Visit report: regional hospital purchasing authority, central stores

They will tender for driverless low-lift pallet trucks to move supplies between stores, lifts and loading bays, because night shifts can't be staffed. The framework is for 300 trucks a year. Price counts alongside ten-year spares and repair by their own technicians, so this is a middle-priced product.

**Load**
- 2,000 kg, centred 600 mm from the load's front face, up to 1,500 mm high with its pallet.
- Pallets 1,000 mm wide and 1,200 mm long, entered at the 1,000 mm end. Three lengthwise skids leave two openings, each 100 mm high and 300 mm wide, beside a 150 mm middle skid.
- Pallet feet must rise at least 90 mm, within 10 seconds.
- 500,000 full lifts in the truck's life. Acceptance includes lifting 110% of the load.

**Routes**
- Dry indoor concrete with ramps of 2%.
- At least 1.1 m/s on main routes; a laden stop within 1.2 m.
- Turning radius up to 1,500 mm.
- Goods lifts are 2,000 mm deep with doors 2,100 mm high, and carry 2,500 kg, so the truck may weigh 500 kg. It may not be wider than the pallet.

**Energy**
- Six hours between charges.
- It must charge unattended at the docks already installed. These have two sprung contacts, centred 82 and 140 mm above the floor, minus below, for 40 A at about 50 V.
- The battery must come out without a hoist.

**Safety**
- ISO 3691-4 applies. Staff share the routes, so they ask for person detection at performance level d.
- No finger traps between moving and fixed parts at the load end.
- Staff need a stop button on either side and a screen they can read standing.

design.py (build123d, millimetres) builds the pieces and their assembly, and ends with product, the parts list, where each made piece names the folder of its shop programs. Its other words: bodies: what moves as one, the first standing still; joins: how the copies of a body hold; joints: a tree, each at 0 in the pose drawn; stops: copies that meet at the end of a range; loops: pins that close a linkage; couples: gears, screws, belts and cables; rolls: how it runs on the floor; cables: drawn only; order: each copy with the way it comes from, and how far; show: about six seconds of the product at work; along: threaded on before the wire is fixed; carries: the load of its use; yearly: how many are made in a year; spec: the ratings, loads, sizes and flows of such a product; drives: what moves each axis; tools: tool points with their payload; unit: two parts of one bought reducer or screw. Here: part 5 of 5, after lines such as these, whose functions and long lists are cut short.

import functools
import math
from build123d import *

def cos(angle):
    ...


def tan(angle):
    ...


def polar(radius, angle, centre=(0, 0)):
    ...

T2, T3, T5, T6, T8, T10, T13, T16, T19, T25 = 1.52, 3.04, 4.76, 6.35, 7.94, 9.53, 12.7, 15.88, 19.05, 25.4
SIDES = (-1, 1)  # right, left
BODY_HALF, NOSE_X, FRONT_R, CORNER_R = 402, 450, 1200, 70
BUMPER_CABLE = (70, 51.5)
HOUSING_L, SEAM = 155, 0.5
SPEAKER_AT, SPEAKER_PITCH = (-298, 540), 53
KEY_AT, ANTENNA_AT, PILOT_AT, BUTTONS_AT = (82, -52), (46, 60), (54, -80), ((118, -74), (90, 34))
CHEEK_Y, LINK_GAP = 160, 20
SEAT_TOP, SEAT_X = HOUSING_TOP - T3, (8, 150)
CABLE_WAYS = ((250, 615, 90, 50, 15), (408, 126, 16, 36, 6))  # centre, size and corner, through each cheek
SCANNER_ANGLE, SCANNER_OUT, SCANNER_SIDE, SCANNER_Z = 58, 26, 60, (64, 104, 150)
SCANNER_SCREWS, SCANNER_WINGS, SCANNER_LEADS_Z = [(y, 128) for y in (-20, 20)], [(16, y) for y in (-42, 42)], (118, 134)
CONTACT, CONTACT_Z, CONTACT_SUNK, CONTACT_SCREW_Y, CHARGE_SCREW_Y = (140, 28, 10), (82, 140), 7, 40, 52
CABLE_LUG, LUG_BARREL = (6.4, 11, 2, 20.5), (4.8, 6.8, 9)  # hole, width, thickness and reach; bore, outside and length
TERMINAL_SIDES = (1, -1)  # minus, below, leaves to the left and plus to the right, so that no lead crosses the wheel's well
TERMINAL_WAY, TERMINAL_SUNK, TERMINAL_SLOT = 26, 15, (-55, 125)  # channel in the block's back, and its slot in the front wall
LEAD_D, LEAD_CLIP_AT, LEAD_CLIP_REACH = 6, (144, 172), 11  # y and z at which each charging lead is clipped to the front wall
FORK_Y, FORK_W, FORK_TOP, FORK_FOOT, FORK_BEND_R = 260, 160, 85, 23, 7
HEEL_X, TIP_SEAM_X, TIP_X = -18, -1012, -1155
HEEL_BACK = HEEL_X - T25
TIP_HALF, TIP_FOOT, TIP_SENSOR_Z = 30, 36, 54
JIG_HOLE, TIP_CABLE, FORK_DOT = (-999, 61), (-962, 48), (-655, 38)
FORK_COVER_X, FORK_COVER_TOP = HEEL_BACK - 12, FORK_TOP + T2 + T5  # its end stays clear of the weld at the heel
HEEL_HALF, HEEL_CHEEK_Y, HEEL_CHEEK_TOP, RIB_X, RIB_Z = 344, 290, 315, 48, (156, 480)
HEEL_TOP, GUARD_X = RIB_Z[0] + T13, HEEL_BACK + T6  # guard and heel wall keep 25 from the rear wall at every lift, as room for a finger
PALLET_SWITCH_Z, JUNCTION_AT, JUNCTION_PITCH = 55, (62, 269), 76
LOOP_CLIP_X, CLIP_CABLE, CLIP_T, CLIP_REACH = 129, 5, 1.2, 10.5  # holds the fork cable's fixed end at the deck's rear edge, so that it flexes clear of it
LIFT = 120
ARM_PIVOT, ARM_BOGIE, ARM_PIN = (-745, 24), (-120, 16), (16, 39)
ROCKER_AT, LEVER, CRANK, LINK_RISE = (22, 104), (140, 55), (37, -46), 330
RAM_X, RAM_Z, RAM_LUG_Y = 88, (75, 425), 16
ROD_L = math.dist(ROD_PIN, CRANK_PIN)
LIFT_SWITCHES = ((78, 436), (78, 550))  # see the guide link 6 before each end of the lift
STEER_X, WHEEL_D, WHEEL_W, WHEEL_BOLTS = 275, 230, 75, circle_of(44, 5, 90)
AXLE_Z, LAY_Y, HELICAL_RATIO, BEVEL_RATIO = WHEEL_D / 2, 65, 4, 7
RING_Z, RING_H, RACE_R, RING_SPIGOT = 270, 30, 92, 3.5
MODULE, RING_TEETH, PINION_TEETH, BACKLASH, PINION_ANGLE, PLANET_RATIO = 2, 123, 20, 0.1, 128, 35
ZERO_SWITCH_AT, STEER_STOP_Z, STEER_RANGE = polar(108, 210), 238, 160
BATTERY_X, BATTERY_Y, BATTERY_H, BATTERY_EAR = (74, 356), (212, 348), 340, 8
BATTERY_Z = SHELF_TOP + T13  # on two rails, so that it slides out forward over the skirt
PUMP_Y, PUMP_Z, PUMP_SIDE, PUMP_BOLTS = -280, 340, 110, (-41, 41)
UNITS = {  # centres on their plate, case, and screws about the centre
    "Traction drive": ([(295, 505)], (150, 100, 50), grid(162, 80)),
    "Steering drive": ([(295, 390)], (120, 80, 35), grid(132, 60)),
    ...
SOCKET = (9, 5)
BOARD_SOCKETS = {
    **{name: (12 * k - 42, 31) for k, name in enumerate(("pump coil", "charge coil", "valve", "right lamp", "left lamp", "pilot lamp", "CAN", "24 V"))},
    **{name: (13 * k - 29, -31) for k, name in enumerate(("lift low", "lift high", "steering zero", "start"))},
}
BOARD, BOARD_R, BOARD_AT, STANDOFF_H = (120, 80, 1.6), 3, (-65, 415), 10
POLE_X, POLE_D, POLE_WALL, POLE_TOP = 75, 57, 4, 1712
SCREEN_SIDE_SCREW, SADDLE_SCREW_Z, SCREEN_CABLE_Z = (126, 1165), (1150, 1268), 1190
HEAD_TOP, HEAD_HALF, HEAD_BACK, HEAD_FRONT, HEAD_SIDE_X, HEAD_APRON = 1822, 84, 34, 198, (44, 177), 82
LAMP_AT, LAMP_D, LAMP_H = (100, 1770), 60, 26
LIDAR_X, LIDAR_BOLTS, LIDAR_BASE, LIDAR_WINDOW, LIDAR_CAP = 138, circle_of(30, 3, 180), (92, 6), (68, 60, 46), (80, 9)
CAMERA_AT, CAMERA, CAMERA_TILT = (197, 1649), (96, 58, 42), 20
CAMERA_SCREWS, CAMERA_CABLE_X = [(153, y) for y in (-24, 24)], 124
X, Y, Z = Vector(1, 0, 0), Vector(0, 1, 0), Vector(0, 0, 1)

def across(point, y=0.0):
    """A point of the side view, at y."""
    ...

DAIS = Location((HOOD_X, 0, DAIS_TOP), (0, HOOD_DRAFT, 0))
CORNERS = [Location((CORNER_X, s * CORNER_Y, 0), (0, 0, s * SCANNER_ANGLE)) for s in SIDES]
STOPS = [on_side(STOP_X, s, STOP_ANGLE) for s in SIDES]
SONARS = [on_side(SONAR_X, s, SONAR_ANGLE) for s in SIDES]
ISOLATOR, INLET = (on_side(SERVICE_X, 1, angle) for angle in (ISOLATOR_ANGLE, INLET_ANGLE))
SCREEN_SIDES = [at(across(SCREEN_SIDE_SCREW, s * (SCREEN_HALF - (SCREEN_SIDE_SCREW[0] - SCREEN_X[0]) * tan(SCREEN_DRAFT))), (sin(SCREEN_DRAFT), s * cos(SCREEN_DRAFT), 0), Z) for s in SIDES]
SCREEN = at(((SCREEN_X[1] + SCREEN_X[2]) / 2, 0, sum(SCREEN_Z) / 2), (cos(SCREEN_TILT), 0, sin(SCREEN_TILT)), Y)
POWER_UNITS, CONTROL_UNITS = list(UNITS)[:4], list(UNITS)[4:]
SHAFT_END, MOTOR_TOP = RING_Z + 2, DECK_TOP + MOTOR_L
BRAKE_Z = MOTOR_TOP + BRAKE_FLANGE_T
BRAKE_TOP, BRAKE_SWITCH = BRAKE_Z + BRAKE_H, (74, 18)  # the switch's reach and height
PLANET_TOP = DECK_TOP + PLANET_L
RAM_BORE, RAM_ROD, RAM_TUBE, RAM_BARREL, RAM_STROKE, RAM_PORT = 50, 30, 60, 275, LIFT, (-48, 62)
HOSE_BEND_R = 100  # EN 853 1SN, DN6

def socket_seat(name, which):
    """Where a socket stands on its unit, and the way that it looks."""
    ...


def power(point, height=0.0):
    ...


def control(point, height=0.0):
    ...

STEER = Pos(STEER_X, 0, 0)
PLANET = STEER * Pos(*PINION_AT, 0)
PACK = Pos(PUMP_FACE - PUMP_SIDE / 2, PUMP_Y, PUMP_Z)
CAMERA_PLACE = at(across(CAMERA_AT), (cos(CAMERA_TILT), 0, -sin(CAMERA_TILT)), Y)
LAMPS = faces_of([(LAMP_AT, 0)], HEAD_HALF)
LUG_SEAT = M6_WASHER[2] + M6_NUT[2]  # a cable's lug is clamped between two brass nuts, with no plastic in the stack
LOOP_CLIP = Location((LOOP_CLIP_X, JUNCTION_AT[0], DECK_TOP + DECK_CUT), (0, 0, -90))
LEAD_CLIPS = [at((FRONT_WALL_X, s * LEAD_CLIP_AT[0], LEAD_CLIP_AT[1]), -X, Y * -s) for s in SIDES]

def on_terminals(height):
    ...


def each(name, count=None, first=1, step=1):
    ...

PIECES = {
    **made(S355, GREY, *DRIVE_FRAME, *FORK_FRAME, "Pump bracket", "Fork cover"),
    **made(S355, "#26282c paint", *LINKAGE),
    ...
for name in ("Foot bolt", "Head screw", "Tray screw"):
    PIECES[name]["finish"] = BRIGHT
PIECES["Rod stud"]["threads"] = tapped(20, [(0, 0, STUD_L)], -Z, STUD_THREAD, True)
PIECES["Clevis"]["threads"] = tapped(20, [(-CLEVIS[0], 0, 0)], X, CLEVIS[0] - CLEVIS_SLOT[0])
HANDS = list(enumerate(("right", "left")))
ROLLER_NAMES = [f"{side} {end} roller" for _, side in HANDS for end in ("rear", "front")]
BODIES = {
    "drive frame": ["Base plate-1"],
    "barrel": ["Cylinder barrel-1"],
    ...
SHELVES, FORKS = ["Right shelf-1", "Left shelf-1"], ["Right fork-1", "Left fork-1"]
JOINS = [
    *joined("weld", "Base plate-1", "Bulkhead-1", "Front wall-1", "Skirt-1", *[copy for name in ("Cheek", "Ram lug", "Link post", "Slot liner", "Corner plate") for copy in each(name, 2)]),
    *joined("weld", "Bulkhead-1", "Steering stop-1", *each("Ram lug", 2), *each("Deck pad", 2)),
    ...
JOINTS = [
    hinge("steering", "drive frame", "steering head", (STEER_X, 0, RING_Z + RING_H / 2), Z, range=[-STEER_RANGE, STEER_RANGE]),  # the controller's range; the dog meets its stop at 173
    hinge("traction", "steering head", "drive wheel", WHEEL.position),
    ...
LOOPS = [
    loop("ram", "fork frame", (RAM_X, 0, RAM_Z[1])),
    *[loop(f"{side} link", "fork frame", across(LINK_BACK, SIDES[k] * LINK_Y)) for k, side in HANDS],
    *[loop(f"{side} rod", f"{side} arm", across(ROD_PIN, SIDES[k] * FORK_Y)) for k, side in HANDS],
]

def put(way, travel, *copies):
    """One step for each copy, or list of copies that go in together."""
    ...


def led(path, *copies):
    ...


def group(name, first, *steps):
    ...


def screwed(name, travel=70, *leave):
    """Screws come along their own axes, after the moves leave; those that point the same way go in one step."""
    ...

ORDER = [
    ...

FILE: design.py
    *group("saddle", "Screen saddle-1", put(X, 60, "Screen grommet-1"), *[led([Plane(place).z_dir * -10, X * 40], f"Screen nut-{k + 1}") for k, place in enumerate(SCREEN_SIDES)]),
    *group(
        "pole", "Pole-1", put(-Z, 30, "Pole foot-1"), put(Z, 30, "@tray"), screwed("Tray screw"), put(Z, 120, ["Pole grommet-1", "Camera grommet-1"]), put(X, 100, "@saddle"), screwed("Saddle screw"), put(X, 150, "@screen"), screwed("Screen screw"),
        put(-Z, 60, "Camera bracket-1"), screwed("Camera bracket screw"), put(X, 80, "Depth camera-1"), screwed("Camera screw"),
        put(Z, 200, "@head"), put(-Y, 30, each("Head washer", 2)), put(Y, 30, each("Head washer", 2, 3)), screwed("Head screw"),
    ),
    *put(Z, 50, "@pole", each("Foot washer", 4)), *screwed("Foot bolt"),
]


def spot(place, x=0.0, y=0.0, z=0.0):
    return (place * Pos(x, y, z)).position


def socket(name, which, copy=0):
    """Where a cable meets one of the electrical units."""
    seat, way = socket_seat(name, which)
    return [spot((power if name in POWER_UNITS else control)(UNITS[name][0][copy]), *seat + way * SOCKET[1])]


traction, steering, fuse, contactor, computer, converter, safety = (functools.partial(socket, name) for name in UNITS)
PUMP, MAIN, CHARGE = range(3)  # the contactors


def board(which):
    return [spot(control(BOARD_AT, STANDOFF_H + BOARD[2]), *BOARD_SOCKETS[which])]


def battery(pin):
    return [(204 + 18 * pin, 240, BATTERY_Z + BATTERY_H + 15)]


def switch(centre, length):
    return [spot(DAIS, *centre, T3 - length)]


def stop(side):
    return [spot(STOPS[side], z=-40), spot(STOPS[side], z=-50)]


def contact(k):
    """From a charging terminal, out of its slot beside the cover and up through its clip."""
    lug = on_terminals(LUG_SEAT + LUG_BARREL[1] / 2)[k]
    side, z, (x, y, top) = TERMINAL_SIDES[k], CONTACT_Z[k], spot(LEAD_CLIPS[TERMINAL_SIDES[k] > 0], z=CLIP_T + LEAD_D / 2)
    return [spot(lug, CABLE_LUG[3]), spot(lug, CABLE_LUG[3] + 10), (x, side * (TERMINAL_SLOT[1] - 15), z), (x, y, z), (x, y, top + 6)]


def terminal(place, across_it, below=0):
    """Behind the isolator or the service socket."""
    return [spot(place, across_it, below, -40), spot(place, across_it, below, -68)]


def sonar(k):
    return [spot(SONARS[k], z=-36), spot(SONARS[k], z=-56)]


def scanner_lead(k, z):
    """From a scanner's side, under the shelf and through the cheek."""
    side, way = SIDES[k], CABLE_WAYS[1][0]
    return [*[spot(CORNERS[k], SCANNER_OUT - 8, -side * out, z) for out in (SCANNER_SIDE / 2, SCANNER_SIDE)], (way, side * 232, z), (way, side * (CHEEK_Y + T13), z)]


def down_the_pole(x, y, z, *above):
    """From a unit on the pole, through the corners above, to the pole's foot."""
    return [*above, (POLE_X + x, y, z), (POLE_X + x, y, SEAT_TOP - T13)]


def cable(d, finish, corners, first="drive frame", last=None, radius=None):
    """A cable through corners, bent to radius or else to 3.3 diameters; its last point may lie on another body."""
    corners = [Vector(corner) for corner in corners]
    ways = [(b - a).normalized() for a, b in zip(corners, corners[1:])]
    points = [(corners[0], ways[0])]
    for corner, before, after in zip(corners[1:], ways, ways[1:]):
        setback = (radius or 3.3 * d) * tan(before.get_angle(after) / 2)
        points += [(corner - before * setback, before), (corner + after * setback, after)] * (setback > 0.1)
    through = [[first, [round(c, 1) for c in place], [round(c, 3) for c in way]] for place, way in (*points, (corners[-1], ways[-1]))]
    through[-1][0] = last or first
    return {"d": d, "finish": finish, "through": through}


def wire(d, finish, start, moves, end):
    """A cable in the drive frame that runs square: each move goes along one axis, to the place named or else to that of its end."""
    corners = list(start)
    for move in moves.split():
        axis, here = "xyz".index(move[0]), list(corners[-1])
        here[axis] = float(move[1:] or list(end[-1])[axis])
        corners.append(here)
    return cable(d, finish, [*corners, *end[::-1]])


def up_to_the_box(y):
    """Through the notch of the lower cross rib to the junction box."""
    return [(HEEL_X + 6, y, HEEL_TOP + 12), (GUARD_X + 14, y, HEEL_TOP + 36), (GUARD_X + 14, y, JUNCTION_AT[1] - 30)]


def tip_cable(side, y):
    """From a fork's tip under the wiring cover, through the heel wall and up behind the rocker to the junction box."""
    groove, z, x = side * (FORK_Y - FORK_W / 2 - 2.6), TIP_CABLE[1], HEEL_X + 6
    riser = [(x, y, z)] if side > 0 else [(x, -120, z), (x, -120, RIB_Z[0] - 14), (x, y, RIB_Z[0] - 14)]
    corners = [(TIP_X + 42.5, side * FORK_Y, TIP_SENSOR_Z), (TIP_SEAM_X - 48, side * FORK_Y, TIP_SENSOR_Z), (TIP_CABLE[0] + 9, groove, z), (HEEL_X + 16, groove, z), *riser, *up_to_the_box(y)]
    return cable(4, SIGNAL, corners, "fork frame")


PLUS, MINUS, MOTOR, SIGNAL, DATA, SAFE = "#b3261e rubber", "black rubber", "#e0701c rubber", "#55585e rubber", "#2e7d4f rubber", "#e0c020 rubber"
LOOP_END = [spot(LOOP_CLIP, 0, along, CLIP_T + CLIP_CABLE / 2 + up) for along, up in ((-5, 0), (52, 0), (52, 30))]
FORK_LOOP = wire(5, SAFE, safety("forks"), "z344 x y28 z380 y", LOOP_END)
FORK_LOOP["through"].append(["fork frame", [GUARD_X + 22, *JUNCTION_AT], [-1, 0, 0]])  # an S that is as long lowered as raised

# Rails
#   51.2 V, 100 A fuse: battery, isolator, fuse block, main contactor. From there the traction drive (40 A, 100 A peak),
#     the steering drive (20 A fuse; 12 A, 36 A peak) and, through the pump contactor, the pump motor (40 A fuse; 25 A).
#   51.2 V, 50 A fuse: charging plates (40 A), through the charge contactor to the battery. The plates are dead until it docks.
#   51.2 V, 50 A fuse: service socket, with no contactor in its way, so that a charger wakes a flat battery with the key off.
#   51.2 V, 6 A fuse: key switch, then the converter and the traction drive's pre-charge input (1 A). That fills the DC link of both
#     drives before the main contactor closes, and keeps it full through a stop.
#   24 V, 10 A: converter, for computer (2.5 A), safety controller (3.5 A, of which the brake takes 1.25), I/O board (2 A) and the traction drive's logic (0.3 A).
# Drivers and inputs
#   Traction drive: traction motor and its encoder. Steering drive: steering motor and its absolute encoder.
#   Safety controller, in: stop buttons, bumper, scanners, reset button, speed and steering angle from the second output of each encoder,
#     ultrasonic sensors, tip sensors and pallet switch (through the junction box), the brake's microswitch, the mirror contacts of all three contactors,
#     the voltage on the charging plates (through 10 kOhm at the contactor) and the service socket's pilot contact.
#     Out: brake coil (both poles), main contactor coil, safe torque off of both drives, the scanners' field choice,
#     and the lines of pump contactor, charge contactor and lowering valve.
#     Hood first, it picks the scanners' fields by speed and angle. Forks first, it holds 0.3 m/s and stops when a tip sensor opens; these look
#     through the pallet's channels, past the load, and are muted only for the last 300 to a taught place, at 0.1 m/s. The pallet switch ends an entry.
#     The ultrasonic sensors look sideways, ahead of the load: one that opens holds the truck to 0.3 m/s and bars a turn toward its side.
#     A stop kills drives and pump, cuts the brake coil, drops the charge contactor, and shuts the valve so that the forks stay.
#     The charge contactor closes only at rest, with the brake closed and the dock's pilot voltage on the plates.
#     A welded contactor, or a brake that stands open without current, bars the reset. Live plates or a plug in the service socket bar travel.
#   I/O board: turn lamps and pilot lamp out, and through the safety controller pump contactor, charge contactor and lowering valve;
#     lift and steering zero switches and start button in.
#   Computer: lidar, camera and touch panel with their 24 V, both scanners' data, antenna and speaker; by CAN drives, board, safety controller and battery.
# A signal cable holds both leads of what it feeds. Plugs, the looms' ties and the edge strip in the frame's cable ways aren't drawn
CABLES = [
    wire(8, PLUS, battery(0), "z576 x z", terminal(ISOLATOR, 15)),  # battery and traction drive, 16 mm2
    wire(8, PLUS, terminal(ISOLATOR, -15), "y240 z600 x224 y-244 z x", fuse("in")),
    wire(8, PLUS, fuse("out"), "y-260 z368 y-324 z", contactor("in", MAIN)),
    wire(8, PLUS, contactor("out", MAIN), "y-280 z348 x336 z x", traction("plus")),
    wire(8, MINUS, battery(1), "z600 x304 y176 x y-284 z", traction("minus")),
    wire(11, MOTOR, traction("motor"), "y-276 x356 z652 y-148 x z", [(STEER_X, -88, MOTOR_TOP - 45)]),  # traction motor, 4 x 6 mm2
    wire(7, MOTOR, steering("motor"), "y-248 z596 y x304 z", [spot(PLANET, 42, -7, PLANET_TOP + 75)]),  # steering motor, 4 x 1.5 mm2
    wire(8, PLUS, contactor("tap", MAIN), "y-276 x348 z x", fuse("switched")),  # to the fuses of pump and steering, 16 mm2
    wire(6, PLUS, fuse("pump"), "y-284 x200 z x", contactor("in", PUMP)),  # pump, 10 mm2
    wire(6, PLUS, contactor("out", PUMP), "y-276 z468 y-348 z544 x y", [spot(PACK, 0, -20, 180)]),
    wire(6, MINUS, traction("pump"), "y z556 x", [spot(PACK, 0, 20, 180)]),
    wire(6, PLUS, fuse("charge"), "y-268 x304 z352 x z", contactor("in", CHARGE)),  # charging, 10 mm2
    wire(LEAD_D, PLUS, contactor("out", CHARGE), "y-284 z208 y-196 x y", contact(1)),
    wire(LEAD_D, MINUS, battery(2), "z572 y184 z224 x y", contact(0)),
    wire(6, PLUS, fuse("service"), "y-260 z616 x268 z676 y248 z608 x z", terminal(INLET, -5)),  # service socket, 10 mm2
    wire(6, MINUS, battery(5), "z572 y200 z612 y256 x z", terminal(INLET, 5)),
    wire(4, PLUS, fuse("steering"), "y-236 z", steering("plus")),  # steering drive, 2.5 mm2
    wire(4, MINUS, traction("steering"), "y-252 z", steering("minus")),
    wire(5, DATA, computer("lidar"), "z652 y x", down_the_pole(-6, -6, POLE_TOP + 30, (LIDAR_X, 0, HEAD_TOP - 10), (LIDAR_X, 0, HEAD_TOP - 46))),  # navigation lidar
    wire(5, DATA, computer("camera"), "z644 y x", down_the_pole(-6, 6, POLE_TOP + 26, spot(CAMERA_PLACE, z=-CAMERA[2] / 2), spot(CAMERA_PLACE, z=(CAMERA_CABLE_X - CAMERA_AT[0]) / cos(CAMERA_TILT)), (CAMERA_CABLE_X, 0, POLE_TOP + 26))),  # depth camera
    wire(5, DATA, computer("screen"), "z636 y x", down_the_pole(9, 0, SCREEN_CABLE_Z, spot(SCREEN, 0, -12, -22))),  # touch panel
    wire(4, SIGNAL, board("right lamp"), "x396 y-140 x364 z656 y x", down_the_pole(3, -11, LAMP_AT[1], spot(LAMPS[0], z=-18), spot(LAMPS[0], z=-40))),  # turn lamps
    wire(4, SIGNAL, board("left lamp"), "x420 z576 x388 z648 y x", down_the_pole(3, 11, LAMP_AT[1], spot(LAMPS[1], z=-18), spot(LAMPS[1], z=-40))),
    wire(4, PLUS, fuse("key"), "y-228 x208 z616 y x", switch(KEY_AT, 34)),  # converter, 1.5 mm2
    wire(4, PLUS, converter("key"), "z604 x y-16 z664 y", [spot(DAIS, KEY_AT[0] + 6, KEY_AT[1], T3 - 34)]),
    wire(4, PLUS, traction("pre-charge"), "y-268 z668 y-152 x y", [spot(DAIS, KEY_AT[0] - 6, KEY_AT[1], T3 - 34)]),  # pre-charge
    wire(4, MINUS, converter("minus"), "z616 y z580 x", battery(3)),
    wire(4, SIGNAL, converter("computer"), "z592 x344 y x", computer("24 V")),  # 24 V
    wire(4, SIGNAL, converter("board"), "z596 y x408 z", board("24 V")),
    wire(4, SIGNAL, converter("safety"), "z592 x340 y140 x368 y x", safety("24 V")),
    wire(4, SIGNAL, converter("traction"), "z600 x284 y-252 z x", traction("24 V")),
    wire(5, DATA, traction("encoder"), "y-272 z608 x228 y-48 x z", [(STEER_X, -28, BRAKE_TOP + 14)]),  # traction encoder
    wire(5, SAFE, safety("speed"), "z352 x312 z x", [(STEER_X, 28, BRAKE_TOP + 14)]),
    wire(4, SAFE, safety("brake coil"), "z360 x416 z608 y-36 x y-80 z", [(STEER_X, -64, BRAKE_Z + 34)]),  # brake
    wire(4, SAFE, safety("brake switch"), "z352 y68 x y96 z", [(STEER_X, BRAKE_SWITCH[0], BRAKE_Z + BRAKE_SWITCH[1])]),
    wire(5, DATA, steering("encoder"), "y-240 x408 z360 y-148 x344 y z", [spot(PLANET, 42, 7, PLANET_TOP + 81)]),  # steering encoder
    wire(5, SAFE, safety("angle"), "z352 x320 z388 y52 z y", [spot(PLANET, 42, 7, PLANET_TOP + 69)]),
    wire(4, DATA, computer("CAN drives"), "z612 y-252 x z", traction("CAN")),  # CAN
    wire(4, DATA, traction("CAN out"), "y-268 z388 y-236 z", steering("CAN")),
    wire(4, DATA, computer("CAN board"), "z592 x420 y z", board("CAN")),
    wire(4, DATA, computer("CAN battery"), "z592 x z672 y208 z568 y", battery(4)),
    wire(4, DATA, computer("CAN safety"), "z592 x336 y x", safety("CAN")),
    wire(4, MINUS, computer("antenna"), "z628 y-4 x y", switch(ANTENNA_AT, 20)),  # antenna
    wire(4, SIGNAL, computer("speaker"), "z608 x216 y z", [(T3 + 33, *SPEAKER_AT)]),  # speaker
    wire(4, SAFE, safety("right stop"), "z580 y-48 z608 x288 y-264 z572 x z", stop(0)),  # stop buttons
    wire(4, SAFE, safety("left stop"), "z y180 x312 y248 x", stop(1)),
    wire(4, SAFE, safety("bumper"), "z336 y-88 x104 y-156 z84 y-308 x z", [across(BUMPER_CABLE, -BODY_HALF - SEAM), across(BUMPER_CABLE, 30 - BODY_HALF)]),  # bumper
    wire(5, SAFE, safety("right scanner"), "z352 y-60 x364 y-100 x y-136 z156 x372 z x", scanner_lead(0, SCANNER_LEADS_Z[0])),  # scanners
    wire(5, SAFE, safety("left scanner"), "z352 x364 y152 x412 z152 x372 z x", scanner_lead(1, SCANNER_LEADS_Z[0])),
    wire(5, DATA, computer("right scanner"), "z596 x356 y-64 x416 z420 y-128 z168 x372 z x", scanner_lead(0, SCANNER_LEADS_Z[1])),
    wire(5, DATA, computer("left scanner"), "z604 x360 y40 x y140 z", scanner_lead(1, SCANNER_LEADS_Z[1])),
    wire(4, SAFE, safety("right sonar"), "z360 y-128 z328 x72 z375 y z", sonar(0)),  # ultrasonic sensors
    wire(4, SAFE, safety("left sonar"), "z360 y152 x68 z388 y z", sonar(1)),
    wire(4, SAFE, safety("main coil"), "z344 x360 y-140 x412 y-188 x384 y-268 z200 x z", contactor("coil", MAIN)),  # main contactor
    wire(4, SAFE, safety("main mirror"), "z344 y-132 x372 z400 x408 y-196 x364 z276 x y-260 z", contactor("mirror", MAIN)),
    wire(4, SAFE, board("pump coil"), "x388 z476 x360 y-136 x y", safety("pump in")),  # pump contactor
    wire(4, SAFE, safety("pump coil"), "z332 y-60 x428 z200 y-180 x400 y-260 x z", contactor("coil", PUMP)),
    wire(4, SAFE, safety("pump mirror"), "z340 x372 z368 x408 y-224 x292 y-264 z x", contactor("mirror", PUMP)),
    wire(4, SAFE, safety("traction"), "z484 y32 x372 z580 y-148 x408 y-188 x y-248 z", traction("stop")),  # safe torque off
    wire(4, SAFE, safety("steering"), "z484 x372 z456 y-148 x408 y-188 x376 z y-236 x", steering("stop")),
    wire(4, SAFE, safety("reset"), "z592 y z636 x", switch(BUTTONS_AT[1], 34)),  # reset button
    wire(4, SAFE, board("valve"), "x388 z476 x360 y x", safety("valve in")),  # lowering valve
    wire(4, SAFE, safety("valve"), "z328 y-88 x140 y-60 x68 y z372 x", [spot(PACK, 0, -PUMP_SIDE / 2 - 18, 17)]),
    wire(4, SAFE, board("charge coil"), "x388 z388 y-68 x420 z360 y x", safety("charge in")),  # charge contactor
    wire(4, SAFE, safety("charge coil"), "z352 y32 x352 y-140 x408 y-232 z y-260 x", contactor("coil", CHARGE)),
    wire(4, SAFE, safety("charge mirror"), "z360 x356 y104 z332 x408 z376 y-184 x380 z276 y-260 x z", contactor("mirror", CHARGE)),
    wire(4, SAFE, safety("plate voltage"), "z360 x412 y20 x376 y-136 x416 z260 y-184 x376 y-268 z x", contactor("tap", CHARGE)),
    wire(4, SAFE, safety("service pilot"), "z344 y156 x72 y216 x z", terminal(INLET, 0, 9)),  # service socket
    wire(4, SIGNAL, board("pilot lamp"), "x408 z616 x244 y x", switch(PILOT_AT, 28)),  # pilot lamp
    wire(4, SIGNAL, board("start"), "x416 y-24 z604 x z664 y", switch(BUTTONS_AT[0], 34)),  # inputs of the board
    wire(4, SIGNAL, board("lift low"), "x384 z332 x112 z x", [across(LIFT_SWITCHES[0], 42.5 - CHEEK_Y - T13)]),
    wire(4, SIGNAL, board("lift high"), "x384 y-116 z332 x108 z x", [across(LIFT_SWITCHES[1], 42.5 - CHEEK_Y - T13)]),
    wire(4, SIGNAL, board("steering zero"), "x384 z332 y-108 x z364 y", [spot(STEER, *ZERO_SWITCH_AT, RING_Z + RING_H + 45.5)]),
    FORK_LOOP,
    tip_cable(-1, JUNCTION_AT[0] - 20),
    tip_cable(1, JUNCTION_AT[0] + 20),
    cable(4, SIGNAL, [(HEEL_BACK + 42.5, 0, PALLET_SWITCH_Z), (HEEL_X + 46, 0, PALLET_SWITCH_Z), (HEEL_X + 46, JUNCTION_AT[0], PALLET_SWITCH_Z), (HEEL_X + 6, JUNCTION_AT[0], PALLET_SWITCH_Z), *up_to_the_box(JUNCTION_AT[0])], "fork frame"),
    cable(13, MINUS, [(RAM_X, PUMP_Y + PUMP_SIDE / 2 + 10, PUMP_Z), (RAM_X, RAM_PORT[0], PUMP_Z), (RAM_X, RAM_PORT[0], RAM_Z[0] + RAM_PORT[1] + 33)], last="barrel", radius=HOSE_BEND_R),
]


def arm_swing(lift):
    """How far the roller arms have turned at this lift; the floor turns the bogies back by as much."""
    lever, arm = math.hypot(*LEVER), math.hypot(*ARM_PIN)
    rocked = math.degrees(math.asin(LEVER[1] / lever) - math.asin((LEVER[1] - lift) / lever))
    x, z = (a - b for a, b in zip(polar(math.hypot(*CRANK), math.degrees(math.atan2(CRANK[1], CRANK[0])) - rocked, ROCKER_AT), ARM_PIVOT))
    span = math.hypot(x, z)
    return round(math.degrees(math.atan2(z, x) + math.acos((span**2 + arm**2 - ROD_L**2) / (2 * span * arm)) - math.atan2(ARM_PIN[1], ARM_PIN[0])), 1)

product = {
    "name": "Autonomous pallet truck",
    "yearly": 300,
    "pieces": PIECES,
    "bodies": BODIES,
    "joins": JOINS,
    "joints": JOINTS,
    "loops": LOOPS,
    "stops": [{"joint": "lift", "at": end, "between": ["Cylinder rod-1", "Cylinder barrel-1"]} for end in (0, LIFT)],
    "couples": [
        {"follows": "pinion", "drive": "steering", "ratio": -RING_TEETH / PINION_TEETH, "between": ["Steering pinion-1", "Slewing ring gear-1"]},
        {"follows": "steering rotor", "drive": "pinion", "ratio": PLANET_RATIO, "between": ["Steering gearbox input-1", "Steering gearbox output-1"], "unit": True},
        {"follows": "layshaft", "drive": "traction", "ratio": BEVEL_RATIO, "between": ["Wheel gearbox layshaft-1", "Wheel gearbox output-1"], "unit": True},
        {"follows": "traction rotor", "drive": "layshaft", "ratio": -HELICAL_RATIO, "between": ["Wheel gearbox input-1", "Wheel gearbox layshaft-1"], "unit": True},
    ],
    "rolls": {
        "along": list(X),
        "wheels": [["traction", "Drive tyre-1"], *map(list, zip(ROLLER_NAMES, each("Roller tread", 4))), *[[f"{side} castor wheel", f"Castor wheel-{k + 1}"] for k, side in HANDS]],
        "driven_by": "traction",
    },
    "drives": [
        {"joint": "traction", "by": ["Traction motor stator-1", "Traction motor rotor-1"], "rated": 125, "peak": 300, "speed": 643, "brake": True, "with": "steering"},  # 5 N m x 28 x 0.9; peak by the drive's 100 A
        {"joint": "steering", "by": ["Steering motor stator-1", "Steering motor rotor-1"], "rated": 240, "peak": 370, "speed": 84},  # 1.27 N m x 215 x 0.88; peak by the gearbox's 60 N m
        {"joint": "lift", "by": ["Cylinder barrel-1", "Cylinder rod-1"], "rated": 26500, "peak": 27500, "speed": 15, "brake": True},  # the relief valve cracks at 135 bar and is open at 140; with friction 2,000 kg takes 121 and a test load of 2,200 kg 132; the brake is a check valve
    ],
    "tools": [{"on": "Right fork-1", "at": [HEEL_BACK - 600, 0, FORK_COVER_TOP], "payload_kg": 2000}],  # the pallet lies on both forks
    "carries": [{"on": FORKS + each("Fork tip", 2), "newtons": 19620}],
    "cables": CABLES,
    "order": ORDER,
    "show": [
        {"move": {"traction": -400}, "seconds": 1.5},
        *[{"move": {"lift": lift, "right bogie": arm_swing(lift), "left bogie": arm_swing(lift)}, "seconds": 0.25, "steady": True} for lift in range(15, LIFT + 1, 15)],
        {"move": {"traction": 200}, "seconds": 1.5},
        {"move": {"steering": 90}, "seconds": 1},
    ],
    "spec": {
        "size": [1638, 870, 1885], "grams": 433000, "volts": 51.2, "watts": 400, "run_hours": 6,
        "loads": [{"on": tip, "newtons": 2450, "way": list(-Z), "at": [TIP_X + 38, s * FORK_Y, FORK_TOP]} for tip, s in zip(each("Fork tip", 2), SIDES)],  # the far board of a full pallet
    },
}
